**Ceiling-hung delta picking robot with camera**

**Who and why**
- Packing lines for small, light goods still sort by hand. Parts arrive at random on one belt and must lie straight on the next.
- We are a specialist robot maker. We sell through dealers who build the cell and service it themselves.
- 150 robots a year. Price to dealers about €30,000; works cost at most €17,000 without the control cabinet.

**What it must do**
- See parts on a moving belt, pick them by vacuum, turn them and place them.
- 150 cycles a minute with 0.1 kg, each 25 mm up, 305 mm across, 25 mm down and back, anywhere in the middle 600 mm of the field.
- Field 1,000 mm across and 200 mm deep; the middle 500 mm reaches 350 mm deep, into cartons.
- Payload 2 kg at the tool flange, with 52 N downward load when lifting. The supplied tool handles the 0.1 kg parts.
- Half a turn each way, done within one 0.2 s crossing; 16 N m at the tool.
- Repeatability ±0.5 mm and ±0.5°.

**Where it hangs**
- From the dealer's steel ceiling frame, drilled to our pattern. The frame leaves an opening 300 mm square in the middle, free for 300 mm upward.
- Everything, camera included, within a 2 m circle. At most 100 kg.
- Tool flange to ISO 9409-1-31.5-4-M5.
- 230 V servo supply, 24 V, compressed air at 5 bar.

**Environment and duty**
- Dry hall, 5 to 40 °C, closed cell, two shifts.
- No exposed grease above the goods.
- No electric cable that flexes with each pick.
- Arms hold on power failure, and the robot restarts without a homing run.

**Service**
- Worn joints in the arms changed on site with hand tools in 30 minutes.

---

**What 0.4 seconds asks for**

150 cycles a minute leaves 0.2 s for each crossing. On a modified sine, 305 mm in 0.2 s peaks at 5.53 × 0.305 / 0.2² = 42 m/s². I expect about 5 kg to move with the platform, so it needs 5 × 42 = 210 N. Every kilogram at the platform costs another 42 N, and that rules most of what follows.

I size the linkage somewhat beyond the field: 1,100 mm across and 250 deep, with a cone below it to 400 deep and 580 across. Shoulders sit 200 mm from the centre and platform balls 90. At the brief's deepest corner a ball lies √(360² + 1,025²) = 1,086 mm from the far shoulder. A 250 mm arm with an 850 mm rod would have 14 mm left there, almost straight. A 320 mm arm stretches to 1,170. My own larger field needs 1,147 of that.

If one arm took the whole 210 N, its shoulder would see 210 × 0.32 = 67 N m. With the inertia of arm and rotor I estimate 145 N m peak and 80 RMS, to be tested. A 1 kW servo of 3.18 N m rated and 9.55 peak, through 31:1 at 95 %, gives 93 and 281 N m at 580°/s. The gearhead is rated 300 N m peak. A right-angle gearhead would shorten the drive but adds a bevel stage and its backlash; one arcminute is already 0.09 mm at the elbow. The coaxial drive ends 530 mm from the arm's plane, which the 2 m circle allows.

**Turning the tool without carrying a motor**

A motor on the platform would be simple, but this one weighs 4.6 kg and would nearly double the moving mass, with a cable flexing at each pick. So the fourth motor stands on the base and turns the tool through a telescopic shaft with a universal joint at each end. It is the same motor as at the shoulders, on a 10:1 gearhead, with its drive limited to 20 N m. That is more motor than needed, but it saves a second type of motor, drive and spare, which the cost aim favours.

In my field the joints are 667 to 1,106 mm apart, and the shaft tilts up to 40°. The slide runs from 664 to 1,160. Arms stretched straight bring the joints 1,157 apart, so they cannot pull it out. A greased ball spline is ruled out above open goods. Instead, two titanium tubes from each end pass through acetal bushes, dry. One tube weighs 161 g; in steel it would be 280.

The cross pins are hardened sleeves, 8 mm outside and 4.5 inside. At 20 N m and 40° each takes 20 / cos 40° / (2 × 0.02325) = 561 N, or 78 MPa at its seat with a 6.25 mm lever. Should all three arms overrun upward, I estimate 3.2 kN through the shaft. Four buffers meet it, and the pins then see a little over 200 MPa.

**Joints that run dry**

Each arm drives the platform through two parallel rods, so the platform stays level. Greased rod ends would drip. I use 24 mm hardened stainless balls in open acetal cups, pulled on by springs of 200 N, one at each end of each rod pair. The spring hooks into stirrups that pivot on the line between a rod's two balls, so its length never changes as the rods swing.

With 220 N in a rod that stands square to its springs, the ball bears atan(220/200) = 48° off the cup's axis. Where the rods lean 41° sideways it is atan((220 + 131)/151) = 67°, still inside the rim at 84°. I hold the rods to 220 N. This allows 42 m/s² out to a radius of 350 mm, but by my estimate only 12 at the rim.

The rods are carbon tube, 32 mm outside with a 1 mm wall: 94 g each, against 169 in aluminium. The upper arms are milled from 6061 and hollowed to 3 mm walls. Moulded carbon arms would be lighter, but 450 a year do not pay for moulds within the cost aim. For the same reason the cup holders are turned and milled from glass-filled PBT rod.

**Hanging it stiffly**

The base is one 40 mm aluminium plate. Left solid it would weigh 0.287 m² × 0.04 m × 2,700 = 31 kg, too much beside 34 kg of motors and gearheads. So I pocket it and leave solid beams between the bracket seats. The full lobes would be wider than our mill's table, so each ends in a wing of folded 2.5 mm sheet.

Three steel hangers, 175 mm long, stand over the brackets' outer ends. Two of each hanger's four M10 screws go on through the base into the bracket. To keep the fourth motor below the ceiling they would need 183 mm more, and a free length of 332 instead of 149 bends 11 times as far under the same side force. The motor therefore stands up in the frame's opening. I estimate that 210 N moves the tool 0.1 mm in the middle and up to 0.35 at a radius of 350, with the frame swaying near 40 Hz; both are to be tested.

A camera on the base would share that sway. Camera and ring light get their own post from the ceiling.

**Air, leads and the order of building**

All four motors are fixed, so no electric lead crosses a moving joint. Leads run over the base to two heavy-duty connectors on the rear wing, beside the vacuum ejector. Only the 8 mm suction hose follows an arm and a rod. Each motor has a brake and a battery-backed absolute encoder.

Brackets are dowelled to the base, then come hangers, gearheads, arms and motors. A plugged hole reaches each motor's clamping hub. Stop blocks, wings, lid and the turning drive follow. The shaft is built on the bench with the platform and hung in the fork; then the rods are set onto their balls and the springs hooked on. Each axis is zeroed on a 6 mm dowel. A worn cup is pushed out of its holder by an M5 screw.

**Check against the brief**

- 150 cycles a minute in the middle 600 mm: down to a depth of 250 mm, within motor ratings on my estimate for the middle, 80 N m RMS of 93. Towards the edge an arm turns faster; that load must be worked out before release, then tested. Missed in the cone below, where I estimate 20 m/s² and so about 100 cycles. More would need at least stronger springs, which wear the dry cups faster and make them harder to take off, so the buyer must tell us before release: are about 100 cycles enough inside the cartons? Towards the rim it is slower too.
- Field and depth: met, 1,100 × 250 mm, and 400 deep over 580.
- Seeing and gripping parts on a moving belt: camera, light and ejector are drawn; to be tested, with the 40 ms or so that the vacuum takes.
- 2 kg and 52 N: the flange is rated for them, at reduced acceleration; to be tested. The supplied 40 mm cup holds about 0.4 kg at full speed, enough for 0.1 kg parts; heavier ones need a wider tool.
- Half turn in 0.2 s: speed met, 1.76 × 180 / 0.2 = 1,584°/s against 1,800. Whether the limited torque accelerates it in time is to be tested. 16 N m at the tool: not shown yet. With dry friction as high as 0.3, the two pins on one axis of a cross resist with 2 × 0.3 × 561 × 0.004 = 1.35 N m. A cross's two axes together turn at most about as fast as the tool, so both crosses take up to 2.7 N m. A limit of 16 would leave the tool up to 2.2 short; 20 leaves 17.3, of which bearings, seals and hose may take 1.3. The loss has still to be measured before release; if it is higher, the limit must rise. The motor's rated 3.18 × 10 = 32 N m leaves room, but cross pins and guides carry the extra.
- ±0.5 mm: to be tested.
- ±0.5°: nominal play in guides and crosses gives about ±0.22°. If guide play scatters to 0.16 mm it is nearly ±0.4°, and gearhead backlash comes on top. Drawing and order must limit both before release. To be tested.
- Mass: met. The rated figure is 76 kg; adding up the parts at their full sections gives about 87.
- 2 m circle: met, 1.7 m, set by the camera post's flange.
- Ceiling opening: met. The motor rises 183 mm into it, and its plugs reach 126 mm from the centre.
- Tool flange and supplies: met, four M5 on 31.5 mm; 230 V, 24 V and 5 bar.
- No exposed grease, no flexing electric cable: met, with dry joints, sealed bearings and fixed motors.
- Holding and restart: provided by brakes and encoders; to be tested.
- Joint change in 30 minutes: to be tested. It takes spreading pliers, since a cup needs some 300 N to come off.
- Two shifts at 5 to 40 °C: not shown. The wear of the dry cups and bushes has to be worked out and proved by a long run.
- Works cost: not costed; to be added up against the €17,000 before release. One motor type, parts cut from stock and folded wings serve it.

Two weak spots remain. The arms have a buffer upward but only a software limit downward. That stays open: it needs a lower stop, or proof that an overrun strikes nothing. And the deep cups stay on in a crash, so I set the drives to trip on following error and on torque above the controller's model, to spare the gearheads. Whether they trip soon enough is to be tested, as the rotors' momentum still drives on through 31:1. That shock must first be worked out against the gearheads' 300 N m. The model has no stronger springs for faster work in the cone: their force, the cups' wear and a way to take the cups off would have to be worked out together.

design.py (build123d, millimetres) builds the pieces and their assembly, and ends with product, the parts list, where each made piece names the folder of its shop programs. Its other words: bodies: what moves as one, the first standing still; joins: how the copies of a body hold; joints: a tree, each at 0 in the pose drawn; stops: copies that meet at the end of a range; loops: pins that close a linkage; couples: gears, screws, belts and cables; springs: their two ends; cables: drawn only; order: each copy with the way it comes from, and how far; show: about six seconds of the product at work; stands: false if it is held, hung or bolted down; mounted: what a wall, door or bench holds; yearly: how many are made in a year; spec: the ratings, loads, sizes and flows of such a product; drives: what moves each axis; tools: tool points with their payload. Part 1 of 4:

FILE: design.py
"""Four-axis delta picking robot, ceiling hung, with camera, ring light and suction tool."""
from functools import cache
from math import acos, asin, atan2, cos, degrees, hypot, radians, sin, sqrt, tan

from build123d import *


# ---------------------------------------------------------------- linkage
SHOULDER_Z = 911.5  # above the suction cup's lip
SHOULDER_R = 200
ARM_LENGTH = 320
ROD_LENGTH = 850
PAIR = 160  # between the two balls of a pair
PLATFORM_R = 90
HEADINGS = (180, 300, 60)  # left, front right and rear arm
ARM_ANGLES = (27, 39, -10)  # below level
# The workspace, for the platform's balls: 1100 across from 675 to 925 below the shoulders, then a cone to 580 across at 1075.
# In it the arms swing from -32 to 103 degrees, the rods 41 degrees sideways, and the shaft tilts 40 degrees and is 667 to 1106 long.
# As on every delta robot, the three arms cannot use their ranges at once: the controller keeps the platform inside the workspace, when jogging too.
ARM_UP, ARM_DOWN = -47, 104
SHAFT_ANGLE = 13  # axis 4: heading of the drive fork's pins
LOW_JOINT_RISE = 8  # lower cross above the platform's balls; the upper one is level with the shoulders
STAGE_RATIOS = (5, 6.2)  # output and input stage, 31:1 in all
TURN_RATIO = 10

# ---------------------------------------------------------------- threads and fits
PITCH = {3: 0.5, 4: 0.7, 5: 0.8, 6: 1.0, 8: 1.25, 10: 1.5, 12: 1.75}
TAP_DRILL = {3: 2.5, 4: 3.3, 5: 4.2, 6: 5.0, 8: 6.8, 10: 8.5, 12: 10.2}
CLEARANCE = {3: 3.4, 4: 4.5, 5: 5.5, 6: 6.6, 8: 9.0, 10: 11.0}
COUNTERBORE = {5: 10, 6: 11, 10: 17.5}
G18_D, G18_PITCH, G18_DRILL = 9.728, 0.907, 8.8  # ISO 228 G1/8
G14_D, G14_PITCH, G14_DRILL = 13.157, 1.337, 11.8  # ISO 228 G1/4
LEAD_IN = 0.5
PILOT_PLAY = 0.04
PIN_GRIP, BUSH_GRIP = 0.03, 0.09  # holes for pressed pins are reamed under size; polymer bushes come over size
BEARING_GRIP = 0.01  # k5 on the shaft; the thin outer rings slip into an H6 bore, and a cap clamps them against its lip
DOWEL_DEPTH = 10

# ---------------------------------------------------------------- shoulder drive: z runs from the arm's plane toward the motor, y is up
OUTPUT_Z, OUTPUT_D = 44, 85
OUTPUT_SPIGOT_D, OUTPUT_SPIGOT = 40, 4
OUTPUT_CIRCLE, OUTPUT_SCREWS = 68, 8
NOSE_Z, NOSE_D = 50, 124
BRACKET_Z, BRACKET_T, BRACKET_R = 54, 36, 113
BRACKET_ROUND, BRACKET_BACK_ROUND = 8, 3
BRACKET_SEAT, BRACKET_RELIEF_D = 10, 148
BRACKET_HOLE_Z = 71
BRACKET_SCREWS = (-97, -61, 61, 97)  # the outer two come down through the hanger's foot
BRACKET_DOWELS, BRACKET_DOWEL_D, BRACKET_SLOT = (-46, 46), 8, 10  # the first stands in a reamed hole, the second in a slot of this length that points at it
ZERO_PIN_D, ZERO_PIN_X, ZERO_PIN_DEPTH = 6, 88, 18  # takes the dowel that each axis is zeroed with
FLANGE_D, FLANGE_T, FLANGE_CIRCLE, FLANGE_SCREWS = 178, 8, 164, 8
RING_Z = BRACKET_Z + BRACKET_T
RING_D, RING_END = 144, 120
BODY_D, ADAPTER_Z = 136, 185
ADAPTER_W, ADAPTER_T, ADAPTER_CORNER = 128, 58, 3
ADAPTER_CIRCLE, ADAPTER_SINK = 112, 44
PLUG_X, PLUG_Z, PLUG_D, PLUG_PITCH, PLUG_HEAD, PLUG_SINK, PLUG_L = -24, 211, 20, 1.5, 25, 4, 14  # DIN 908 M20 x 1.5
MOTOR_Z = ADAPTER_Z + ADAPTER_T
MOTOR_W, MOTOR_BODY, MOTOR_CAP, MOTOR_FLANGE_T = 100, 245, 42, 12
MOTOR_PILOT, MOTOR_CIRCLE, MOTOR_SHAFT_D, MOTOR_SHAFT = 95, 115, 19, 55  # 100 mm servo flange
MOTOR_SEAMS, MOTOR_RIBS = (30, 164), (-22, 22)
MOTOR_BEARINGS_Z, MOTOR_WALL, STATOR_D, STATOR_Z, BRAKE_Z = (2, 226), 2.5, 90, (60, 100), 204
POWER_X, BRAKE_X, LEAD_Y, LEAD_Z = -14, 18, -76, 190  # where the leads leave their plugs
ENCODER_Y, ENCODER_Z = -114, 226
OUTPUT_BEARINGS_Z, INPUT_BEARING_Z, INPUT_SEAL_Z = (58, 74), 154, 168
RING_PITCH, PLANET_Z, PLANET_W, PLANET_PIN = (132, 93), (96, 130), (16, 10), (14, 10)  # output and input stage
SUN_PITCH = [d / (ratio - 1) for d, ratio in zip(RING_PITCH, STAGE_RATIOS)]
PLANET_R = [(ring + sun) / 4 for ring, sun in zip(RING_PITCH, SUN_PITCH)]
INPUT_SHAFT_D, INPUT_SEAT_D, INPUT_RING_D, BODY_WALL = 25, 47, 99, 3.5
HUB_D, HUB_W, HUB_LUG, HUB_SCREW_Y = 32, 13, 30, -8

# ---------------------------------------------------------------- base: x along an arm, its motor toward -y, z from the underside
BASE_Z, BASE_T = 92, 40
FLOOR, DECK, RIM, RIB, BOSS_D, LEDGE, POCKET_R = 2.5, 18, 3, 5, 14, 0.5, 7.5  # pocketed from above
BEAM_X, BEAM_Y = (-132, 150), (-98, -68)  # solid over each bracket, and a solid beam from there to the next
WEB, WEBS_X, WEB_Y = 3, (0, 155), -185  # as high as the deck
LOBE_EDGE = SHOULDER_R + BRACKET_R
LOBE_TIP, LOBE_CORNER = 645, 8  # centre of the round end
NOTCH_X, NOTCH_Y, NOTCH_R = 212, 15, 11
SEAM = 270  # the base is wider than the mill's table, so each lobe ends in a wing of folded sheet
SHEET, BEND_RATIO = 2.5, 1.5  # inner radius to thickness
WING_TAB, WING_TAB_Z, WING_GAP, WING_SCREWS, WING_SCREW_Z, WING_BOSS, WING_ROOT = 56, 12, 6, (14, 44), 26, 18, (0, 262)
CLINCH_HOLE = 6.4  # self-clinching nut M5
GROOVE_X, GROOVE_W, GROOVE_DEPTH, GROOVE_FROM, GROOVE_TO = 84, 1.5, 0.3, 104, 640  # where the rim of a motor cover lies
LID_T, LID_GAP = 1, 1
LID_SCREWS = ((304, -241), (215, -72), (30, -83), (155, -263), (0, -263))  # those of one third
HANGER_D, HANGER_FILLET, HANGER_EDGE = 30, 1.5, 0.4
HANGER_L, HANGER_CONE_Z, HANGER_CONE_D = 175, 120, 36  # short, so the axis 4 motor stands up between the ceiling's beams
HANGER_FLANGE_D, HANGER_FOOT, HANGER_HEAD, HANGER_PILOT_D, HANGER_PILOT = 68, 12, 14, 20, 5  # four M12 from the ceiling go into the head
HANGER_THREAD, WEDGE_WASHER = 24, (10.7, 16.6, 2)  # DIN 25201 pair for M10
EYE_R, EYE_BOSS_D, EYE_THREAD = 185, 32, 24
CENTRE_BORE, CENTRE_CIRCLE = 90, 116
BUFFER_D, BUFFER_H, BUFFER_STUD, BUFFER_LEVER, BUFFER_SLOPE = 35, 25, 10, 109, 45  # meets the arm's pad squarely, 2.3 degrees past its range
STOP_HEEL, STOP_SCREW_X, STOP_Y, STOP_W, STOP_TOP, STOP_PLAY = 160, 194, -23, 40, 52, 0.2
BASE_THREAD = 12
COVER_HOLES = ((200, -682), (178, -724), (222, -724))
EARTH_AT = (244, -263)
ENTRY_X, ENTRY_Y, ENTRY_PITCH = 116, -334, 21
ENTRY_SIZE, ENTRY_T, ENTRY_CUT, ENTRY_HOLES = (58, 98), 17, (36, 65), (32, 83)  # cut-out and holes of a heavy-duty connector, size 10B
PANEL_X, PANEL_Y, PANEL_W, PANEL_H, PANEL_FOOT = 200, -635, 184, 152, 204
PANEL_SCREWS = [(x, y) for x in (-76, 76) for y in (30, 185)]
SOCKET_ROWS, SOCKET_CUT, SOCKET_HOLES, SOCKET_BACK = (50, 110), (112, 36), (130, 32), 22  # heavy-duty connector, size 24B
SOCKET_WAYS, SOCKET_TIER, SOCKET_CORNER, SOCKET_BAR = (-44, -22, 0, 22, 44), 9, 2, 22
BOX_SIZE, BOX_DEPTH, BOX_WALL, BOX_HOLES, BOX_THREAD, GLAND_SIZE = (176, 136), 60, 2.5, (162, 120), 10, (147, 58)
BATTERY_Y, BATTERY_L, BATTERY_W, BATTERY_FOOT, BATTERY_LUGS = 160, 50, 20, 3.5, (-31, 31)
EJECTOR_AT, EJECTOR_SIZE, EJECTOR_LUGS, EJECTOR_FOOT = (45, -372), (30, 120, 70), (-68, 68), 5
PANEL_EARTH_X, BOX_EARTH_X, BOX_BOSS_H = -30, 30, 15  # between the two sockets
CLIP_REACH, CLIP_W, CLIP_T, LUG_D, LUG_T, LUG_L = 12, 15, 1, 11, 0.8, 16  # hose clip and earth lug

# ---------------------------------------------------------------- upper arm: x toward the elbow, y up, z toward the motor
HUB_R, TIP_R, TIP_ROUND, HUB_T, ELBOW_W = 46, 22, 12, 26, 88
WEDGE_FROM, WEDGE_TO = 48, 298
ARCH_FROM, ARCH_TO, ARCH_RISE, ARCH_BLENDS = 168, 298, 14, (90, 40)
ARM_EDGE, ARM_OUTER_EDGE = 1.5, 1
ARM_WALL = 3  # hollow from above
ARM_POCKETS = ((58, 88, -29), (130, 186, -22), (190, 294, -11))  # from, to, floor; the buffer meets the solid pad between the first two
TIP_POCKET, TIP_POCKET_W = (298, 332, -14), 28  # between the studs' threads
HOSE_D, HOSE_Z, HOSE_SINK, HOSE_SLOT, HOSE_MOUTH = 8, 26, 12, 8.5, 6  # the hose snaps into a T-slot in each rib
ARM_SINK, ARM_DOWEL_ANGLE = 8, 22.5

# ---------------------------------------------------------------- rods: origin at a ball, z along the rod, x away from its twin
BALL_D, NECK_D, NECK_R, CONE_D, COLLAR_D, COLLAR_T, COLLAR_FLATS = 24, 8.4, 2, 26, 30, 7, 27
BALL_FLAT = 11.8  # from the centre to a flat on the pole, over which the grinding wheel runs out
STUD_REACH = (PAIR - ELBOW_W) / 2
STUD_THREAD, STUD_RELIEF_D, STUD_RELIEF, STUD_HOLE = 18, 7.8, 3, 21
ROD_OFFSET, TUBE_D, TUBE_WALL, TUBE_SEAT = 8, 32, 1, 104
TUBE_END = TUBE_SEAT + 0.5  # short of its seat, so that the bonding jig sets the rod's length
HOLDER_NOSE, HOLDER_NOSE_R, HOLDER_END = -22, 11, 162
HOLDER_HEAD_D, HOLDER_D, HOLDER_END_D, HOLDER_BELLY = 39, 46, 36, (80, 100)
HOLDER_FACE, HOLDER_RAMP = 1, 58
HOLDER_DRILL_D, HOLDER_DRILL_X, HOLDER_DRILL_Z = 19, 12.5, 28
GLUE_GAP, ROD_GLUE_GAP = 0.1, 0.15  # of epoxy, a side
PUSH_OUT = 5
CUP_D, CUP_T, CUP_GRIP, CUP_PLAY, CUP_WELL_D, CUP_WELL = 28, 16, 0.1, 0.14, 8, 12  # pressing in closes the play to 0.04
CUP_RIM = 0.3  # its broken edge
PIVOT_Z, PIVOT_D, PIVOT_WAY = 88, 3, 4
ROLLER_D, ROLLER_SEAT, ROLLER_PLAY, ROLLER_BORE = 12, 9, 0.05, 3.1
WIRE_D, STIRRUP_W, STIRRUP_BAR, STIRRUP_KNEE, STIRRUP_TIP, STIRRUP_GAP = 6, 59, 49, -14, -42, 0.4
STIRRUP_R, STIRRUP_BACK_R = 9, 24  # to clear the next pair's stirrup
ROLLER_L = (STIRRUP_W - WIRE_D) / 2 - ROLLER_SEAT - 0.1
STIRRUP_SLANT = degrees(atan2(STIRRUP_W / 2, STIRRUP_KNEE - STIRRUP_TIP))
STIRRUP_APEX = STIRRUP_TIP + STIRRUP_R * (1 / sin(radians(STIRRUP_SLANT)) - 1)
SPRING_D, SPRING_WIRE, SPRING_FREE, SPRING_COILS = 20, 3, 74, 14
SPRING_L = PAIR + 2 * STIRRUP_APEX + WIRE_D  # inside the hooks
TIES_Z, TIE_T, TIE_W = (176, 674), 1.2, 4.8
HOSE_X = ROD_OFFSET + TUBE_D / 2 + TIE_T + HOSE_D / 2

# ---------------------------------------------------------------- central shaft: forks have their origin at the cross, ears along x
EAR_IN, EAR_OUT, EAR_R, FORK_FLOOR = 18, 26, 10, 28
FORK_BACK, FORK_FRONT, FORK_CORNER, FORK_END, FORK_BORE, SLIT = -21, 13, 3, 57, 16, 1.5
FORK_SCREW_Y, FORK_SCREWS_Z, FORK_SINK, FORK_THREAD = -13, (36, 49), 16, 44
ZERO_TAB_W, ZERO_TAB_T = 12, 8  # a dowel through the tab and into the adapter ring sets the zero of axis 4
KEY_W, KEY_L, KEYWAY_TO, KEY_SEAT = 5, 25, 10.3, 3  # DIN 6885 A 5 x 5
JOURNAL_L = FORK_END - FORK_FLOOR - 1
PIN_D, PIN_PLAY, PIN_HEAD, PIN_SEAT = 8, 0.01, (13, 1.5), 8  # a hardened sleeve, screwed onto the floor of its seat, this far from the cross's middle
PIN_RELIEF_R = 0.5  # under its head, for the grinding wheel
BUSH_D, BUSH_L, BUSH_FLANGE_D, BUSH_FLANGE = 10, 7.5, 15, 1  # ISO 3547 flanged bush
CROSS_PLAY, GUIDE_PLAY = 0.03, 0.05  # of bushes that are pressed in; a loose bush's bore is wider by its grip
CROSS_W, CROSS_T, CROSS_FACE, CROSS_END_PLAY = 35, 14, 14, 0.1  # the end play lies under each pin's head
PIN_L, PIN_GROUND = EAR_OUT + BUSH_FLANGE + CROSS_END_PLAY - PIN_SEAT, PIN_D - PIN_PLAY
SLIDE_D, SLIDE_R, SLIDE_L, SLIDE_ANGLE = 21.6, 21, 580, 45
SLIDE_STOCK, SLIDE_WALL, SLIDE_BORE, SLIDE_BORED = 22, 1.2, 20, 35  # drawn tube, ground outside and bored at both ends by 0.2 a side
SLIDE_GROUND = SLIDE_D - GUIDE_PLAY
CONNECTOR_END, SPIGOT_L, SPIGOT_BORE, VENT_D = 34, 24, 15, 3.5
TUBE_PIN_D, TUBE_PIN_L, TUBE_PIN_Z, TUBE_PIN_HOLE = 3, 22, 6, 3.2  # backs up each bond; the buffer covers it
SLIDE_BUFFER_D, SLIDE_BUFFER_T, SLIDE_BUFFER_GRIP = 29, 12, 0.6  # met just above the workspace
TUBE_PLUG_L, TUBE_PLUG_RIM = SLIDE_BORED - 1, 2  # backs the tube's wall in the clamp
CLAMP_H, CLAMP_L, CLAMP_W, CLAMP_R = 38, 86, 28, 5.5  # so that the slide outreaches the arms
CLAMP_CORNER, CLAMP_LIP, CLAMP_LIP_D, CLAMP_SCREW_X, CLAMP_SINK = 2, 2, 18, 36, 4
CLAMP_EAR_D, CLAMP_EAR_H = 32, 16
GUIDE_D, GUIDE_L = 25, 15
GUIDE_BORE, GUIDE_OUTSIDE = SLIDE_D + BUSH_GRIP, GUIDE_D + BUSH_GRIP  # of the loose bush
GUIDE_LIP, GUIDE_GROOVE_D, GUIDE_GROOVE_W = 1, 26, 2.5  # behind each mouth of a clamp's guides
GUIDE_COLLAR_D, GUIDE_COLLAR_W, GUIDE_RAMP = 25.7, 1.3, 1  # a bush's collar snaps into the groove, and the tube inside keeps it there
SLIDE_SET = CONNECTOR_END + SLIDE_L + TUBE_PLUG_RIM + CLAMP_LIP  # from a cross to the far face of its clamp

# ---------------------------------------------------------------- axis 4 drive, heights above the shoulders
TURN_FACE, TURN_D, TURN_PILOT, TURN_CIRCLE, TURN_NECK, TURN_MOTOR = 70, 70, 52, 62, 154, 200
TURN_BEARINGS_Z, TURN_RING_PITCH, TURN_PLANET_Z, TURN_HUB_Z = (70, 86), 60, 112, 180
TURN_SUN_PITCH = TURN_RING_PITCH / (TURN_RATIO - 1)
TURN_PLANET_R = (TURN_RING_PITCH + TURN_SUN_PITCH) / 4
TURN_PLUG_D, TURN_PLUG_GRIP, TURN_PLUG_BORE, TURN_PLUG_L, TURN_PLUG_HEAD = 13, 0.2, 11, 5, (16, 1.5)  # shuts the hole over the hub's screw
ADAPTER_RING_D, ADAPTER_RING_T, ADAPTER_RING_BORE = 132, 8, 76
ADAPTER_RING_DEPTH = BASE_Z + DECK - TURN_FACE

# ---------------------------------------------------------------- platform and tool: origin between the six balls
PLATFORM_T, PLATFORM_ROUND, PLATFORM_WAIST, PLATFORM_WALL = 36, 6, 54, 3
PLATFORM_HUB_D, PLATFORM_TIP_D, PLATFORM_NECK, PLATFORM_BOTTOM = 96, 66, -46, -57
PLATFORM_BOSS, PLATFORM_GAP, PLATFORM_FLOOR, WELL_D = 8, 28, -15, 88  # pocketed from above
PLATFORM_RELIEF_Z, PLATFORM_GATE, PLATFORM_GATE_Z = 9, 56, 0  # room for the tilted shaft, and for a driver at the cross's screws
PLATFORM_CLIP, PLATFORM_CLIP_THREAD = (98, 24), 9.5  # under the rear arm's nose
BEARING_BORE, BEARING_D, BEARING_W, BEARING_SEAT, PLATFORM_LIP_D = 45, 58, 7, -54, 55  # two 61809
SPACER_L, SPACER_PLAY, PRELOAD = 10, 0.1, 0.1  # the inner spacer is faced shorter to suit its pair, by about this, which preloads them back to back with 200 N
BEARING_TOP = BEARING_SEAT + 2 * BEARING_W + SPACER_L
CAP_D, CAP_T, CAP_CIRCLE, CAP_SCREWS, CAP_THREAD, CAP_PINCH = 78, 3, 68, 6, 8, 0.3  # the upper outer ring stands proud of the well
WELL_Z = BEARING_TOP - CAP_PINCH
NUT_PITCH, NUT_END, NUT_COLLAR_D, NUT_COLLAR_T, NUT_GAP, NUT_PIN_D, NUT_PIN_CIRCLE = 1, -60.5, 62, 3, 0.5, 4, 54  # M45 x 1, for a pin spanner
NUT_RELIEF_D, NUT_RELIEF = 43.4, (-55, -53)
TOOL_FACE, TOOL_FLANGE_D = -62, 40
TOOL_CIRCLE, TOOL_PILOT, TOOL_PILOT_DEPTH, TOOL_THREAD, TOOL_PORT_THREAD = 31.5, 20, 4, 10, 19  # ISO 9409-1-31.5-4-M5
SPINDLE_SHOULDER_D, SPINDLE_HEAD_D, SPINDLE_HEAD_T = 49, 57, 6
SPINDLE_TOP = LOW_JOINT_RISE - FORK_FLOOR
TOOL_D, TOOL_H, TOOL_PORT_Z, TOOL_PORT_DEPTH, TOOL_WAY_D, TOOL_WAY_TOP = 80, 32, -16, 9, 8, -10
TOOL_EDGE, TOOL_SPOT_D, TOOL_SPOT, TOOL_CROSS_D, CUP_PLATE_EDGE, TOOL_ANGLE = 4, 16, 1, 6, 3, 90
DIAMOND_D, DIAMOND_L, DIAMOND_SHANK = 5, 20, 10.5  # clocks the tool, and is shut in between the floors of its two holes
DIAMOND_PLAY, DIAMOND_LAND, DIAMOND_W = 0.02, 1.5, 4  # its head leaves the centring to the pilot
TOOL_HOLLOW, TOOL_ROOF, TOOL_WEB, TOOL_CORNER = (42, 74), 5, 18, 5.5  # hollow from below
CUP_PLATE_T, CUP_PLATE_SINK, SEAL_D, SEAL_CORD, SEAL_GROOVE_D, SEAL_GROOVE = 12, 7, 16, 2, 21.2, 1.5  # the ring is squeezed by a quarter
SUCTION_D, SUCTION_H = 40, 24
FITTING_REACH, FITTING_RISE = 16, 22

# ---------------------------------------------------------------- camera and ring light: on a post of their own from the ceiling, clear of the robot's shaking
LIGHT_AT, LIGHT_D, LIGHT_BORE, LIGHT_H, LIGHT_FACE = (-55, -690), 296, 100, 30, (120, 262)
LIGHT_WALL = 2
LIGHT_SCREWS = [(x, s * y) for x, y in ((-5, 72), (72, 36)) for s in (-1, 1)]
CAMERA_HEADING, CAMERA_BACK, CAMERA_SIZE, CAMERA_Z, LENS_D = 60, -45, (70, 75, 100), 44, 40
CAMERA_SCREWS = [(y, z) for y in (-25, 25) for z in (65, 125)]
CAMERA_PLATE = ((15, 85), (86, 46), (86, -46), (15, -85))  # corners beyond the bend
CAMERA_SHEET, CAMERA_STAND, CAMERA_STAND_W, CAMERA_SHOULDER, LENS_HOLE = 6, 172, 80, 35, 46
POST_SIZE, POST_WALL, POST_CORNER, POST_FOOT, POST_RELIEF_D = (60, 80), 3, 4, 15, 9
POST_BOLTS = [(y, z) for y in (-29, 29) for z in (32, 158)]
POST_PINS = [(0, z) for z in (32, 158)]
POST_FLANGE, POST_FLANGE_T, POST_FLANGE_R, POST_FLANGE_HOLES = (128, 104), 8, 10, (98, 74)  # four M8 into the ceiling
CEILING = BASE_T + HANGER_L + CAMERA_SHEET  # above the ring light

LOW = (Align.CENTER, Align.CENTER, Align.MIN)
HIGH = (Align.CENTER, Align.CENTER, Align.MAX)
FLIP = Rot(180, 0, 0)
THIRDS = (0, 120, 240)
SIDES = (-1, 1)


# ================================================================ features
def polar(r, angle):
    return r * cos(radians(angle)), r * sin(radians(angle))


def ring_of(circle, count, start=0):
    return [polar(circle / 2, start + 360 * k / count) for k in range(count)]


def turn(point, angle):
    return polar(hypot(*point), degrees(atan2(point[1], point[0])) + angle)


def thrice(points):
    return [turn(p, a) for a in THIRDS for p in points]


def above(points, z):
    """Places on a face that looks up."""
    return [Pos(x, y, z) for x, y in points]


def below(points, z):
    """Places on a face that looks down."""
    return [Pos(x, y, z) * FLIP for x, y in points]


def facing(origin, normal):
    return Plane(origin, z_dir=normal).location


def bore(d, depth):
    Cylinder(d / 2, depth, align=HIGH, mode=Mode.SUBTRACT)


def lead_in(d):
    Cone(d / 2, d / 2 + LEAD_IN, LEAD_IN, align=HIGH, mode=Mode.SUBTRACT)


def seat(d, depth):
    bore(d, depth)
    lead_in(d)


def tapped(m, depth):
    """A blind thread, drilled three pitches deeper."""
    bore(m, depth)
    bore(TAP_DRILL[m], depth + 3 * PITCH[m])


def counterbored(m, sink, depth):
    bore(COUNTERBORE[m], sink)
    bore(CLEARANCE[m], depth)


def pinch_hole(m, sink, slit, depth):
    """Counterbored and clear as far as the slit, and tapped beyond it."""
    counterbored(m, sink, slit)
    tapped(m, depth)


def half_section(corners):
    """The face that is revolved about z, from (diameter, z) corners."""
    with BuildSketch(Plane.XZ) as section:
        Polygon(*[(d / 2, z) for d, z in corners], align=None)
    return section.sketch


def turned(*corners):
    with BuildPart() as part:
        revolve(half_section(corners), Axis.Z)
    return part.part


def sleeve(inner, outer, z0, z1):
    return turned((inner, z0), (outer, z0), (outer, z1), (inner, z1))


def block(x, y, z):
    """A box between two values on each axis."""
    with BuildPart() as part:
        with Locations((x[0], y[0], z[0])):
            Box(x[1] - x[0], y[1] - y[0], z[1] - z[0], align=Align.MIN)
    return part.part


def strip(a, b, width):
    with BuildSketch() as bar:
        with Locations(Pos((a[0] + b[0]) / 2, (a[1] + b[1]) / 2) * Rot(0, 0, degrees(atan2(b[1] - a[1], b[0] - a[0])))):
            Rectangle(hypot(b[0] - a[0], b[1] - a[1]), width)
    return bar.sketch


def polygon(corners):
    area = sum(a[0] * b[1] - a[1] * b[0] for a, b in zip(corners, [*corners[1:], corners[0]]))
    with BuildSketch() as shape:
        Polygon(*(corners if area > 0 else corners[::-1]), align=None)
    return shape.sketch


def milled(sketch, r=POCKET_R):
    """A pocket's faces with the cutter's radius in their corners."""
    faces = []
    for face in sketch.faces():
        pointed = [v for v in face.vertices() if sum(face.is_inside(Vector(v) + Vector(*polar(0.3, a))) for a in range(3, 360, 15)) <= 10]
        faces.append(face.fillet_2d(r, pointed) if pointed else face)
    return Sketch(faces)


def reached(sketch):
    """What the cutter reaches of a pocket whose bosses leave narrow corners."""
    return Sketch([offset(core, POCKET_R, mode=Mode.PRIVATE).face() for face in sketch.faces() for core in offset(face, -POCKET_R, mode=Mode.PRIVATE).faces()])


def sink(sketch, z, depth):
    """Cuts a sketch from height z upward."""
    extrude(Pos(0, 0, z) * sketch, depth, dir=(0, 0, 1), mode=Mode.SUBTRACT)


# ================================================================ base
def flank():
    """The slanted edge behind a motor: where it crosses the seam, and where it meets the lobe's round end."""
    start = turn((NOTCH_X, NOTCH_Y), -120)
    dx, dy = SHOULDER_R - start[0], -LOBE_TIP - start[1]
    heading = degrees(atan2(dy, dx) - asin(BRACKET_R / hypot(dx, dy)))
    x, y = polar(BRACKET_R, heading - 90)
    return (start[0] + (-SEAM - start[1]) / tan(radians(heading)), -SEAM), (SHOULDER_R + x, -LOBE_TIP + y)


SEAM_END, FLANK_END = flank()
MOUNT_GRID = BRACKET_SCREWS[3] - BRACKET_SCREWS[2]
MOUNT_AT = (SHOULDER_R + BRACKET_SCREWS[2] + MOUNT_GRID / 2, -BRACKET_HOLE_Z - MOUNT_GRID / 2)
HANGER_HOLES = [(sx * MOUNT_GRID / 2, sy * MOUNT_GRID / 2) for sy in SIDES for sx in SIDES]
MOUNT_HOLES = [(MOUNT_AT[0] + x, MOUNT_AT[1] + y) for x, y in HANGER_HOLES]
PAD_THREADS, PAD_HOLES = MOUNT_HOLES[:2], MOUNT_HOLES[2:]
EYES = ((0, -EYE_R), (0, EYE_R))
BRACKET_HOLES = [(SHOULDER_R + x, -BRACKET_HOLE_Z) for x in BRACKET_SCREWS[:2]]
BRACKET_PINS = [(SHOULDER_R + x, -BRACKET_HOLE_Z) for x in BRACKET_DOWELS]
CENTRE_HOLES = ring_of(CENTRE_CIRCLE, 4)
PANEL_HOLES = [(PANEL_X + x, PANEL_Y + y) for x, y in PANEL_SCREWS]
ENTRY_SCREWS = [(ENTRY_X + sx * ENTRY_HOLES[0] / 2, ENTRY_Y + sy * ENTRY_HOLES[1] / 2) for sx in SIDES for sy in SIDES]
ENTRY_WAYS = [(ENTRY_X, ENTRY_Y + k * ENTRY_PITCH) for k in (1, 0, -1)]  # encoder, power, brake
FOLD = (BEND_RATIO + 1.5) * SHEET  # a bend and its relief
FLANK = Vector(FLANK_END) - Vector(SEAM_END)
SEAM_ENDS = [Pos(*SEAM_END) * Rot(0, 0, degrees(atan2(FLANK.Y, FLANK.X))), Pos(LOBE_EDGE, -SEAM) * Rot(0, 0, 90)]  # x along the edge, y into the lobe
WING_HOLES = [end * facing((s * x, 0, WING_SCREW_Z), (0, -1, 0)) for end, s in zip(SEAM_ENDS, SIDES) for x in WING_SCREWS]
WING_WALLS = [  # outer corner, span of the bend, span of the tab, reliefs
    *[(end * Pos(0, -SHEET), sorted((-s * WING_GAP, -s * length)), sorted((-s * WING_GAP, s * WING_TAB)), [-s * (length + SHEET / 2)])
      for end, s, length in zip(SEAM_ENDS, SIDES, (FLANK.length, LOBE_TIP - SEAM))],
    (Pos(WING_ROOT[1], -SEAM) * Rot(0, 0, 180), WING_ROOT, WING_ROOT, [x + s * SHEET / 2 for x, s in zip(WING_ROOT, SIDES)])]
BASE_CLIP = SEAM_ENDS[0] * Pos(-sum(WING_SCREWS) / 2, WING_BOSS / 2, BASE_T + LID_T)
LID_HOLES = [*thrice(LID_SCREWS), tuple(BASE_CLIP.position)[:2]]
STOP_HOLES = [(STOP_SCREW_X, STOP_Y + s * STOP_W / 4) for s in SIDES]
BUFFER_AT = Pos(SHOULDER_R, STOP_Y, -BASE_Z) * Rot(0, -BUFFER_SLOPE, 0) * Pos(BUFFER_LEVER, 0, HUB_R + BUFFER_H)
BATTERY_HOLES = [(x, BATTERY_Y + y) for x in SOCKET_WAYS[:4] for y in BATTERY_LUGS]
TIP_HOLES = [(PANEL_X + x, PANEL_Y + y) for x, y in BATTERY_HOLES]  # room for the tips of the battery screws
EJECTOR_HOLES = [(EJECTOR_AT[0], EJECTOR_AT[1] + y) for y in EJECTOR_LUGS]
BASE_GROOVE = ((GROOVE_X, -GROOVE_FROM), (GROOVE_X, -SEAM - GROOVE_W))
WING_GROOVE = ((GROOVE_X, -SEAM - 2 * FOLD), (GROOVE_X, -GROOVE_TO))


def groove(ends):
    with BuildSketch() as slot:
        SlotArc(Edge.make_line(*ends), GROOVE_W)
    return slot.sketch


def rectangle(x, y, grow=0):
    """Between two values on each axis."""
    return strip((x[0] - grow, sum(y) / 2), (x[1] + grow, sum(y) / 2), y[1] - y[0] + 2 * grow)


def hanger_corner(grow):
    """Round a hanger's foot, and out over the lobe's corner."""
    r = HANGER_FLANGE_D / 2 + grow
    with BuildSketch() as corner, Locations((MOUNT_AT[0] - r, MOUNT_AT[1] - r)):
        RectangleRounded(3 * r, 3 * r, r, align=(Align.MIN, Align.MIN))
    return corner.sketch


@cache
def base_solid(ledge=0):
    """What stays at full height in one third: the bracket's seat, its beam, the hanger's pad, and bosses for the screws of lid and wing."""
    with BuildSketch() as solid:
        add(rectangle((SHOULDER_R - BRACKET_R, LOBE_EDGE), (-RING_Z, -BRACKET_Z), ledge))
        add(rectangle(BEAM_X, BEAM_Y, ledge))
        add(hanger_corner(RIM + ledge))
        with Locations(*LID_SCREWS, EARTH_AT):
            Circle(BOSS_D / 2 + ledge)
        with Locations(*[end * Pos(s * WING_TAB / 2, WING_BOSS / 2) for end, s in zip(SEAM_ENDS, SIDES)]):
            Rectangle(WING_TAB + 2 * (RIM + ledge), WING_BOSS + 2 * ledge)
    return solid.sketch


@cache
def base_outline():
    with BuildSketch() as outline:
        Polygon(*thrice([(LOBE_EDGE, -SEAM), (LOBE_EDGE, -BRACKET_Z), (NOTCH_X, -BRACKET_Z), (NOTCH_X, NOTCH_Y), turn(SEAM_END, 120)]), align=None)
        fillet([v for v in outline.vertices() if hypot(v.X, v.Y) < hypot(NOTCH_X, BRACKET_Z) + 1], NOTCH_R)
        fillet([v for v in outline.vertices() if abs(hypot(v.X, v.Y) - hypot(LOBE_EDGE, BRACKET_Z)) < 0.01], LOBE_CORNER)
    return outline.sketch


@cache
def base_room(ledge=0):
    """Between the rim and what is solid."""
    with BuildSketch() as room:
        add(base_outline())
        offset(amount=-RIM - ledge)
        for a in THIRDS:
            add(Rot(0, 0, a) * base_solid(ledge), mode=Mode.SUBTRACT)
    return room.sketch


@cache
def base_pockets():
    """Down to the deck."""
    with BuildSketch() as pockets:
        add(base_room())
        with Locations(*EYES):
            Circle(EYE_BOSS_D / 2, mode=Mode.SUBTRACT)
    return reached(pockets.sketch)


def stop_gate():
    """Through the rim; it clocks a stop block."""
    return strip((STOP_HEEL, STOP_Y), (NOTCH_X + 2 * NOTCH_R, STOP_Y), STOP_W + STOP_PLAY)


@cache
def base_cells():
    """Those of one third, down to the floor. The deck stays as webs, and under the stop blocks and the adapter ring."""
    webs = [*[strip((x, -SEAM), (x, -RING_Z), WEB) for x in WEBS_X], strip((BEAM_Y[0], WEB_Y), (LOBE_EDGE, WEB_Y), WEB)]
    with BuildSketch() as cells:
        add(base_room(LEDGE))
        for a in THIRDS:
            for deck in (*webs, rectangle((STOP_HEEL, NOTCH_X), (-BRACKET_Z, STOP_Y + STOP_W / 2), WEB)):
                add(Rot(0, 0, a) * deck, mode=Mode.SUBTRACT)
        Circle(-BEAM_Y[1] + WEB, mode=Mode.SUBTRACT)
        with Locations(*thrice(EYES)):
            Circle(EYE_BOSS_D / 2 + LEDGE, mode=Mode.SUBTRACT)
    return reached(Sketch([cell for cell in cells.faces() if -140 < degrees(atan2(cell.center().Y, cell.center().X)) < -20]))


@cache
def make_base_plate():
    with BuildPart() as part:
        extrude(base_outline(), BASE_T, dir=(0, 0, 1))
        sink(base_pockets(), DECK, BASE_T)
        for a in THIRDS:
            sink(Rot(0, 0, a) * stop_gate(), DECK, BASE_T)
            sink(Rot(0, 0, a) * base_cells(), FLOOR, DECK - FLOOR)
            sink(groove([turn(p, a) for p in BASE_GROOVE]), 0, GROOVE_DEPTH)
        with Locations((0, 0, DECK)):
            seat(CENTRE_BORE, DECK)
        with Locations(*above(CENTRE_HOLES, DECK), *[Rot(0, 0, a) * at for a in THIRDS for at in WING_HOLES]):
            tapped(6, BASE_THREAD)
        with Locations(*above(thrice(STOP_HOLES), DECK)):
            bore(10, DECK)
        with Locations(*above(thrice(BRACKET_HOLES), BASE_T)):
            counterbored(10, BASE_T - DECK, BASE_T)
        with Locations(*above(thrice([MOUNT_AT]), BASE_T)):
            seat(HANGER_PILOT_D, HANGER_PILOT + 1)
        with Locations(*above(thrice(PAD_HOLES), BASE_T)):
            bore(CLEARANCE[10], BASE_T)
        with Locations(*above(thrice(PAD_THREADS), BASE_T)):
            tapped(10, HANGER_THREAD)
        with Locations(*above(EYES, BASE_T)):
            tapped(12, EYE_THREAD)
        with Locations(*above([EARTH_AT], BASE_T)):
            tapped(6, BASE_THREAD)
        with Locations(*above(LID_HOLES, BASE_T)):
            tapped(5, BASE_THREAD)
        with Locations(*below(thrice(BRACKET_PINS), 0)):
            seat(BRACKET_DOWEL_D - PIN_GRIP, DOWEL_DEPTH)
    return part.part


@cache
def lid_outline():
    with BuildSketch() as outline:
        add(base_outline())
        for a in THIRDS:
            add(strip(turn((STOP_HEEL - LID_GAP, STOP_Y), a), turn((LOBE_EDGE, STOP_Y), a), STOP_W + 2 * LID_GAP), mode=Mode.SUBTRACT)
            add(Rot(0, 0, a) * hanger_corner(LID_GAP), mode=Mode.SUBTRACT)
        with Locations((EARTH_AT[0], -SEAM)):
            SlotCenterToCenter(2 * (SEAM + EARTH_AT[1]), LUG_D + 2 * LID_GAP, rotation=90, mode=Mode.SUBTRACT)
        for places, d in (([(0, 0)], TURN_D + 2 * LID_GAP), (EYES, EYE_BOSS_D - LID_GAP), (LID_HOLES, CLEARANCE[5])):
            with Locations(*places):
                Circle(d / 2, mode=Mode.SUBTRACT)
    return outline.sketch


@cache
def make_base_lid():
    with BuildPart() as part:
        extrude(lid_outline(), LID_T, dir=(0, 0, 1))
    return part.part


@cache
def stop_outline():
    """In x and z."""
    middle = BUFFER_AT.position
    toe, brow = [(middle.X + (z - middle.Z) / tan(radians(BUFFER_SLOPE)), z) for z in (DECK, STOP_TOP - 3)]
    return polygon([(STOP_HEEL, DECK), toe, brow, (brow[0], STOP_TOP), (STOP_HEEL, STOP_TOP)])


@cache
def make_stop_block():
    with BuildPart() as part:
        extrude(Plane.XZ.offset(-STOP_Y) * stop_outline(), STOP_W / 2, both=True)
        with Locations(*above(STOP_HOLES, STOP_TOP)):
            bore(CLEARANCE[10], STOP_TOP - DECK)
        with Locations(BUFFER_AT * FLIP):
            tapped(8, BUFFER_STUD + 2)
    return part.part


@cache
def wing_floor():
    """What stays flat between the bends."""
    with BuildSketch() as floor:
        add(polygon([(LOBE_EDGE, -LOBE_TIP), (LOBE_EDGE, -SEAM), SEAM_END, FLANK_END]))
        with Locations((SHOULDER_R, -LOBE_TIP)):
            Circle(BRACKET_R + SHEET)
        for corner, bend, tab, reliefs in WING_WALLS:
            with Locations(corner):
                add(strip((min(*bend, *tab) - SHEET, 0), (max(*bend, *tab) + SHEET, 0), 2 * FOLD), mode=Mode.SUBTRACT)
                with Locations(*[(x, FOLD) for x in reliefs]):
                    Circle(SHEET / 2, mode=Mode.SUBTRACT)
        add(entry_cut(), mode=Mode.SUBTRACT)
        with Locations(*ENTRY_SCREWS, *COVER_HOLES):
            Circle(CLINCH_HOLE / 2, mode=Mode.SUBTRACT)
    return floor.sketch


def entry_cut():
    """Wide enough for the plugs."""
    with BuildSketch() as cut, Locations((ENTRY_X, ENTRY_Y)):
        RectangleRounded(*ENTRY_CUT, 4.5)
    return cut.sketch


@cache
def make_base_wing():
    """A tray whose side walls run on as tabs beside the base."""
    with BuildPart() as part:
        extrude(wing_floor(), SHEET, dir=(0, 0, 1))
        for corner, bend, tab, _ in WING_WALLS:
            extrude(corner * (Plane.YZ.offset(bend[0]) * angle_section(FOLD, BASE_T, SHEET)), bend[1] - bend[0])
            add(corner * block(tab, (0, SHEET), (WING_TAB_Z, BASE_T)))
        with Locations(*[at * Pos(0, 0, SHEET) for at in WING_HOLES]):
            bore(CLEARANCE[6], SHEET)
        sink(groove(WING_GROOVE), 0, GROOVE_DEPTH)
    return part.part


@cache
def make_panel_wing():
    """The wing that carries connector panel and ejector."""
    with BuildPart() as part:
        add(make_base_wing())
        with Locations(*above(PANEL_HOLES + EJECTOR_HOLES, SHEET)):
            bore(CLINCH_HOLE, SHEET)
        with Locations(*above(TIP_HOLES, SHEET)):
            bore(CLEARANCE[4], SHEET)
    return part.part


@cache
def hanger_profile():
    """Half the section, radius along x; z = 0 lies on the base."""
    c, pilot, flange, head = LEAD_IN, (HANGER_PILOT_D - PILOT_PLAY) / 2, HANGER_FLANGE_D / 2, HANGER_L - HANGER_HEAD
    roots = (HANGER_D / 2, HANGER_FOOT), (HANGER_CONE_D / 2, head)
    with BuildSketch() as section:
        Polygon((0, -HANGER_PILOT), (pilot - c, -HANGER_PILOT), (pilot, c - HANGER_PILOT), (pilot, 0), (flange, 0), (flange, HANGER_FOOT), roots[0], (HANGER_D / 2, HANGER_CONE_Z), roots[1],
                (flange, head), (flange, HANGER_L), (0, HANGER_L), align=None)
        chamfer(section.vertices().group_by(Axis.X)[-1], HANGER_EDGE)
        fillet([section.vertices().sort_by_distance(root)[0] for root in roots], HANGER_FILLET)
    return section.sketch


@cache
def make_hanger():
    """A steel spool over the bracket's outer end. A straight key reaches the foot's screws through the threads in the head.
    With it, 210 N at the platform move the tool 0.1 mm in the middle and 0.2 to 0.35 at a radius of 350, and the frame sways at 40 Hz."""
    with BuildPart() as part:
        revolve(Plane.XZ * hanger_profile(), Axis.Z)
        with Locations(*above(HANGER_HOLES, HANGER_FOOT)):
            bore(CLEARANCE[10], HANGER_FOOT)
        with Locations(*above(HANGER_HOLES, HANGER_L)):
            bore(12, HANGER_HEAD)
    return part.part


# ================================================================ shoulder drive
FLANGE_HOLES = ring_of(FLANGE_CIRCLE, FLANGE_SCREWS)
OUTPUT_HOLES = ring_of(OUTPUT_CIRCLE, OUTPUT_SCREWS)
OUTPUT_PIN = polar(OUTPUT_CIRCLE / 2, ARM_DOWEL_ANGLE)
ADAPTER_HOLES = ring_of(ADAPTER_CIRCLE, 4)
MOTOR_HOLES = ring_of(MOTOR_CIRCLE, 4, 45)
FLANGE_SEAT_D = FLANGE_D + 1
BRACKET_THREAD, FLANGE_THREAD, MOTOR_THREAD = 21, 15, 16


@cache
def bracket_outline():
    with BuildSketch() as outline:
        with BuildLine():
            Polyline((BRACKET_R, 0), (BRACKET_R, BASE_Z), (-BRACKET_R, BASE_Z), (-BRACKET_R, 0))
            ThreePointArc((-BRACKET_R, 0), (0, -BRACKET_R), (BRACKET_R, 0))
        make_face()
    return outline.sketch


@cache
def dowel_slot():
    """On the top edge. Its flanks square the bracket to the base, and its length takes up what the dowels' distance strays."""
    with BuildSketch(Plane.XZ.offset(-BASE_Z)) as slot, Locations((BRACKET_DOWELS[1], BRACKET_HOLE_Z)):
        SlotOverall(BRACKET_SLOT, BRACKET_DOWEL_D)
    return slot.sketch


@cache
def make_gearhead_bracket():
    with BuildPart() as part:
        extrude(Pos(0, 0, BRACKET_Z) * bracket_outline(), BRACKET_T, dir=(0, 0, 1))
        fillet([e for e in part.edges().group_by(Axis.Z)[0] if e.center().Y < BASE_Z - 1], BRACKET_ROUND)
        fillet([e for e in part.edges().group_by(Axis.Z)[-1] if e.center().Y < BASE_Z - 1], BRACKET_BACK_ROUND)
        with Locations((0, 0, RING_Z)):
            seat(FLANGE_SEAT_D, FLANGE_T)
            bore(BRACKET_RELIEF_D, BRACKET_T - BRACKET_SEAT)
        with Locations((0, 0, BRACKET_Z + BRACKET_SEAT)):
            seat(NOSE_D, BRACKET_SEAT)
        with Locations(*above(FLANGE_HOLES, RING_Z - FLANGE_T)):
            tapped(6, FLANGE_THREAD)
        with Locations(*[facing((x, BASE_Z, BRACKET_HOLE_Z), (0, 1, 0)) for x in BRACKET_SCREWS]):
            tapped(10, BRACKET_THREAD)
        with Locations(facing((BRACKET_DOWELS[0], BASE_Z, BRACKET_HOLE_Z), (0, 1, 0))):
            seat(BRACKET_DOWEL_D, DOWEL_DEPTH + 1)
        extrude(dowel_slot(), DOWEL_DEPTH + 1, mode=Mode.SUBTRACT)
        top = part.faces().sort_by(Axis.Y)[-1]
        chamfer(top.inner_wires().sort_by_distance(dowel_slot().center())[0].edges(), LEAD_IN)
        with Locations(*below([zero_pin()], BRACKET_Z)):
            seat(ZERO_PIN_D, ZERO_PIN_DEPTH)
    return part.part


@cache
def adapter_outline():
    with BuildSketch() as outline:
        Rectangle(ADAPTER_W, ADAPTER_W)
        chamfer(outline.vertices(), ADAPTER_CORNER)
    return outline.sketch


PLUG_SINK_D, PLUG_DRILL, PLUG_THREAD, PLUG_DRILLED = PLUG_HEAD + 1, PLUG_D - PLUG_PITCH, PLUG_L + 2 * PLUG_PITCH, 36


@cache
def make_motor_adapter():
    with BuildPart() as part:
        extrude(Pos(0, 0, ADAPTER_Z) * adapter_outline(), ADAPTER_T)
        with Locations(Pos(0, 0, MOTOR_Z), Pos(0, 0, ADAPTER_Z) * FLIP):
            seat(MOTOR_PILOT, ADAPTER_T)
        with Locations(*above(ADAPTER_HOLES, MOTOR_Z)):
            counterbored(6, ADAPTER_SINK, ADAPTER_T)
        with Locations(*above(MOTOR_HOLES, MOTOR_Z)):
            tapped(8, MOTOR_THREAD)
        with Locations(facing((PLUG_X, -ADAPTER_W / 2, PLUG_Z), (0, -1, 0))):
            bore(PLUG_SINK_D, PLUG_SINK)
            bore(PLUG_D, PLUG_SINK + PLUG_THREAD)
            bore(PLUG_DRILL, PLUG_DRILLED)
    return part.part


def make_access_plug():
    with BuildPart() as part:
        revolve(half_section([(0, -PLUG_L), (PLUG_D - 2, -PLUG_L), (PLUG_D, 1 - PLUG_L), (PLUG_D, 0), (PLUG_HEAD, 0), (PLUG_HEAD, PLUG_SINK - 0.5), (PLUG_HEAD - 1, PLUG_SINK), (0, PLUG_SINK)]), Axis.Z)
        with BuildSketch(Plane.XY.offset(PLUG_SINK)):
            RegularPolygon(5, 6, major_radius=False)
        extrude(amount=-7, mode=Mode.SUBTRACT)
    return part.part

# ---- the bought gearhead, in light-alloy housings
def make_gearhead_housing():
    flange, nose = RING_Z - FLANGE_T, NOSE_D - PILOT_PLAY
    with BuildPart() as part:
        revolve(half_section([(110, NOSE_Z), (nose - 4, NOSE_Z), (nose, NOSE_Z + 2), (nose, flange), (FLANGE_D, flange), (FLANGE_D, RING_Z - 1), (FLANGE_D - 2, RING_Z), (110, RING_Z),
                              (110, OUTPUT_BEARINGS_Z[1]), (102, OUTPUT_BEARINGS_Z[1]), (102, OUTPUT_BEARINGS_Z[0] + 13), (110, OUTPUT_BEARINGS_Z[0] + 13)]), Axis.Z)
        with Locations(*above(ring_of(FLANGE_CIRCLE, 2 * FLANGE_SCREWS), RING_Z)):  # every other hole stays empty
            bore(CLEARANCE[6], FLANGE_T)
    return part.part


def make_ring_gear():
    return sleeve(RING_PITCH[0], RING_D, RING_Z, RING_END)


def make_input_ring():
    """With a thrust lip for the planets."""
    d, low, high = RING_PITCH[1], PLANET_Z[1] - 0.1, PLANET_Z[1] + PLANET_W[1] + 0.8
    return turned((d - 5, low - 1), (INPUT_RING_D, low - 1), (INPUT_RING_D, high), (d, high), (d, low), (d - 5, low))


def make_input_housing():
    pilot, inside, web, boss = MOTOR_PILOT - PILOT_PLAY, BODY_D - 2 * BODY_WALL, PLANET_Z[1] + PLANET_W[1] + 0.8, INPUT_SEAT_D + 2 * BODY_WALL
    with BuildPart() as part:
        revolve(half_section([(inside, RING_END), (BODY_D + 4, RING_END), (BODY_D, RING_END + 4), (BODY_D, ADAPTER_Z), (pilot, ADAPTER_Z), (pilot, ADAPTER_Z + 3), (pilot - 2, ADAPTER_Z + 4),
                              (88, ADAPTER_Z + 4), (88, ADAPTER_Z - BODY_WALL), (inside, ADAPTER_Z - BODY_WALL), (inside, web + BODY_WALL), (boss, web + BODY_WALL), (boss, INPUT_SEAL_Z + 7),
                              (INPUT_SEAT_D, INPUT_SEAL_Z + 7), (INPUT_SEAT_D, INPUT_BEARING_Z), (42, INPUT_BEARING_Z), (42, web), (inside, web)]), Axis.Z)
        add(sleeve(INPUT_RING_D, INPUT_RING_D + 2 * BODY_WALL, PLANET_Z[1], web))
        with Locations((0, 0, ADAPTER_Z)):
            with PolarLocations(ADAPTER_CIRCLE / 2 + 2, 8):
                Box(16, 16, 20, align=HIGH)
            with PolarLocations(BODY_D / 2, 4, 45):
                Box(22, 13, 16, align=HIGH, mode=Mode.SUBTRACT)
        with Locations((0, 0, ADAPTER_Z - 16)), PolarLocations(BODY_D / 2 - 6, 4, 45):
            add(make_cap_screw(5, 3))
        with Locations(*above(ADAPTER_HOLES, ADAPTER_Z)):
            tapped(6, 14)
    return part.part


def make_output_flange():
    spigot, top = OUTPUT_SPIGOT_D - PILOT_PLAY, PLANET_Z[0] - 0.5
    with BuildPart() as part:
        revolve(half_section([(0, OUTPUT_Z - OUTPUT_SPIGOT), (spigot - 1, OUTPUT_Z - OUTPUT_SPIGOT), (spigot, OUTPUT_Z - OUTPUT_SPIGOT + 0.5), (spigot, OUTPUT_Z), (OUTPUT_D, OUTPUT_Z),
                              (OUTPUT_D, 87), (92, 87), (92, 91), (98, 91), (98, top), (12.06, top), (12.06, top - 6), (18, top - 6), (18, top - 3), (77, top - 3), (77, 72), (54, 72),
                              (54, OUTPUT_Z + 3), (32, OUTPUT_Z + 3), (32, OUTPUT_Z - 1), (0, OUTPUT_Z - 1)]), Axis.Z)
        with Locations((0, 0, top)), PolarLocations(PLANET_R[0], 3):
            Cylinder(PLANET_PIN[0] / 2, PLANET_W[0] + 1, align=LOW)
        with Locations(*below(OUTPUT_HOLES, OUTPUT_Z)):
            tapped(10, 21)
        with Locations(*below([OUTPUT_PIN], OUTPUT_Z)):
            seat(6 - PIN_GRIP, DOWEL_DEPTH)
    return part.part


def planet(stage):
    """A hub and a rim on a web."""
    pin, d, w = PLANET_PIN[stage], (RING_PITCH[stage] - SUN_PITCH[stage]) / 2 - 0.4, PLANET_W[stage]
    with BuildPart() as part:
        add(sleeve(pin, d, 0, w))
        for z in (0, 0.65 * w):
            add(sleeve(pin + 6, d - 8, z, z + 0.35 * w), mode=Mode.SUBTRACT)
    return part.part


def make_output_planet():
    return planet(0)


def make_stage_carrier():
    start, top, sun = PLANET_Z[0] - 0.3, PLANET_Z[1] - 0.5, SUN_PITCH[0]
    with BuildPart() as part:
        revolve(half_section([(0, start - 8), (16, start - 8), (16, start - 6.4), (12, start - 6.4), (12, start), (sun, start), (sun, top - 4), (68, top - 4), (68, top),
                              (12, top), (12, top - 2), (sun - 9, top - 2), (sun - 9, start + 3), (0, start + 3)]), Axis.Z)
        with Locations((0, 0, top)), PolarLocations(PLANET_R[1], 3):
            Cylinder(PLANET_PIN[1] / 2, PLANET_W[1] + 1, align=LOW)
    return part.part


def make_input_planet():
    return planet(1)


def clamp_hub(z, floor):
    """A slit hub at height z, bored down to floor; a second lug balances the one with the screw."""
    with Locations((0, 0, z)):
        Cylinder(HUB_D / 2, HUB_W)
    add(block((-HUB_LUG, HUB_LUG), (HUB_SCREW_Y, -HUB_SCREW_Y), (z - HUB_W / 2, z + HUB_W / 2)))
    with Locations((0, 0, z + HUB_W / 2)):
        seat(MOTOR_SHAFT_D, z + HUB_W / 2 - floor)
    add(block((-HUB_LUG, 0), (-SLIT / 2, SLIT / 2), (z - HUB_W, z + HUB_W)), mode=Mode.SUBTRACT)
    with Locations(facing((PLUG_X, HUB_SCREW_Y, z), (0, -1, 0))):
        bore(CLEARANCE[6], -HUB_SCREW_Y)
        bore(6, -2 * HUB_SCREW_Y)


def make_input_sun():
    start, step = PLANET_Z[1] - 0.3, INPUT_BEARING_Z - 3
    with BuildPart() as part:
        revolve(half_section([(0, start), (SUN_PITCH[1], start), (SUN_PITCH[1], step), (INPUT_SHAFT_D, step), (INPUT_SHAFT_D, PLUG_Z), (0, PLUG_Z)]), Axis.Z)
        clamp_hub(PLUG_Z, INPUT_BEARING_Z + 2)
    return part.part


def make_inner_ring(bore_d, outside, width):
    return sleeve(bore_d, bore_d + 0.32 * (outside - bore_d), 0, width)


def make_outer_ring(bore_d, outside, width):
    """With its seals."""
    inner, race = bore_d + 0.32 * (outside - bore_d) + 0.5, bore_d + 0.74 * (outside - bore_d)
    return turned((inner, 0), (outside - 0.6, 0), (outside, 0.3), (outside, width - 0.3), (outside - 0.6, width), (inner, width),
                  (inner, 0.8 * width), (race, 0.8 * width), (race, 0.2 * width), (inner, 0.2 * width))


def make_lip_seal(shaft, outside):
    return turned((shaft + 3, 0), (outside, 0), (outside, 7), (outside - 4, 7), (outside - 4, 2), (shaft + 6, 2), (shaft + 4, 6), (shaft - 1.8, 5.5), (shaft - 1.8, 4.5))


# ---- the bought servo motor: z from its face, plugs toward -y
def motor_section():
    with BuildSketch() as section:
        Rectangle(MOTOR_W, MOTOR_W)
        with GridLocations(MOTOR_W, MOTOR_W, 2, 2):
            RectangleRounded(37, 37, 9, mode=Mode.SUBTRACT)
    return section.sketch


def motor_hollow():
    with BuildSketch() as hollow:
        add(motor_section())
        offset(amount=-MOTOR_WALL, kind=Kind.INTERSECTION)
    return hollow.sketch


def make_motor_frame():
    front, rear, pilot = *MOTOR_BEARINGS_Z, MOTOR_PILOT - PILOT_PLAY
    with BuildPart() as part:
        with BuildSketch():
            RectangleRounded(MOTOR_W, MOTOR_W, 6)
        extrude(amount=MOTOR_FLANGE_T)
        extrude(motor_section(), MOTOR_BODY)
        add(block((-30, 30), (-MOTOR_W / 2 - 10, -MOTOR_W / 2), (LEAD_Z + 12, MOTOR_BODY - 6)))
        for start, end in ((front, STATOR_Z[0]), (STATOR_Z[1], rear - 3), (rear, MOTOR_BODY - 2)):
            sink(motor_hollow(), start, end - start)
        add(turned((0, -3), (pilot - 1, -3), (pilot, -2.5), (pilot, 0), (54, 0), (54, front + 14), (0, front + 14)))
        add(sleeve(24, 41, rear, MOTOR_BODY))
        add(turned((0, -3), (24, -3), (24, front), (47, front), (47, STATOR_Z[0]), (STATOR_D, STATOR_Z[0]), (STATOR_D, STATOR_Z[1]), (35, STATOR_Z[1]), (35, rear + 11), (24, rear + 11),
                   (24, MOTOR_BODY), (0, MOTOR_BODY)), mode=Mode.SUBTRACT)
        for z in MOTOR_SEAMS:
            with Locations((0, 0, z)), PolarLocations(MOTOR_W / 2, 4):
                Box(1.6, MOTOR_W, 1, mode=Mode.SUBTRACT)
        with PolarLocations(MOTOR_W / 2, 4), Locations(*[(0, y, MOTOR_SEAMS[0]) for y in MOTOR_RIBS]):
            Box(1.6, 4, MOTOR_SEAMS[1] - MOTOR_SEAMS[0], align=LOW, mode=Mode.SUBTRACT)
        with Locations(*above(MOTOR_HOLES, MOTOR_FLANGE_T)):
            bore(CLEARANCE[8], MOTOR_FLANGE_T)
    return part.part


def stator_slots():
    with BuildSketch() as slots, PolarLocations(32, 12):
        Rectangle(11, 8)
    return slots.sketch


def make_motor_stator():
    with BuildPart() as part:
        add(sleeve(50, STATOR_D, *STATOR_Z))
        sink(stator_slots(), STATOR_Z[0], STATOR_Z[1] - STATOR_Z[0])
    return part.part


def make_motor_winding():
    with BuildPart() as part:
        extrude(Pos(0, 0, STATOR_Z[0]) * stator_slots(), STATOR_Z[1] - STATOR_Z[0])
        for z, s in zip(STATOR_Z, SIDES):
            add(turned((52, z), (58, z + s * 5), (70, z + s * 5), (76, z)))
    return part.part


def make_motor_rotor():
    front, rear = MOTOR_BEARINGS_Z
    return turned((0, -MOTOR_SHAFT), (MOTOR_SHAFT_D - 2, -MOTOR_SHAFT), (MOTOR_SHAFT_D, 1 - MOTOR_SHAFT), (MOTOR_SHAFT_D, 0), (20, 0), (20, front + 14), (23, front + 14), (23, front + 17), (18, front + 17),
                  (18, STATOR_Z[0]), (48.6, STATOR_Z[0]), (48.6, STATOR_Z[1]), (16, STATOR_Z[1]), (16, rear), (15, rear), (15, rear + 14), (10, rear + 14), (10, MOTOR_BODY + 12), (0, MOTOR_BODY + 12))


def make_brake_magnet():
    z, back = BRAKE_Z, MOTOR_BEARINGS_Z[1] - 3
    return turned((36, z), (68, z), (68, back), (30, back), (30, z + 6), (62, z + 6), (62, z + 2), (36, z + 2))


def make_brake_disc():
    return sleeve(16, 56, BRAKE_Z + 2.2, BRAKE_Z + 5.8)


def make_code_disc():
    z = MOTOR_BODY + 3
    return turned((10, z), (18, z), (18, z + 8), (44, z + 8), (44, z + 9), (10, z + 9))


def make_encoder_board():
    with BuildPart() as part:
        with Locations((0, 0, MOTOR_BODY)), PolarLocations(30, 3):
            Cylinder(3, 14, align=LOW)
        with Locations((0, 0, MOTOR_BODY + 14)):
            Cylinder(36, 1.6, align=LOW)
        with Locations((0, 0, MOTOR_BODY + 15.6)):
            Box(14, 14, 2, align=LOW)
            with Locations((0, -26)):
                Box(18, 6, 6, align=LOW)
    return part.part
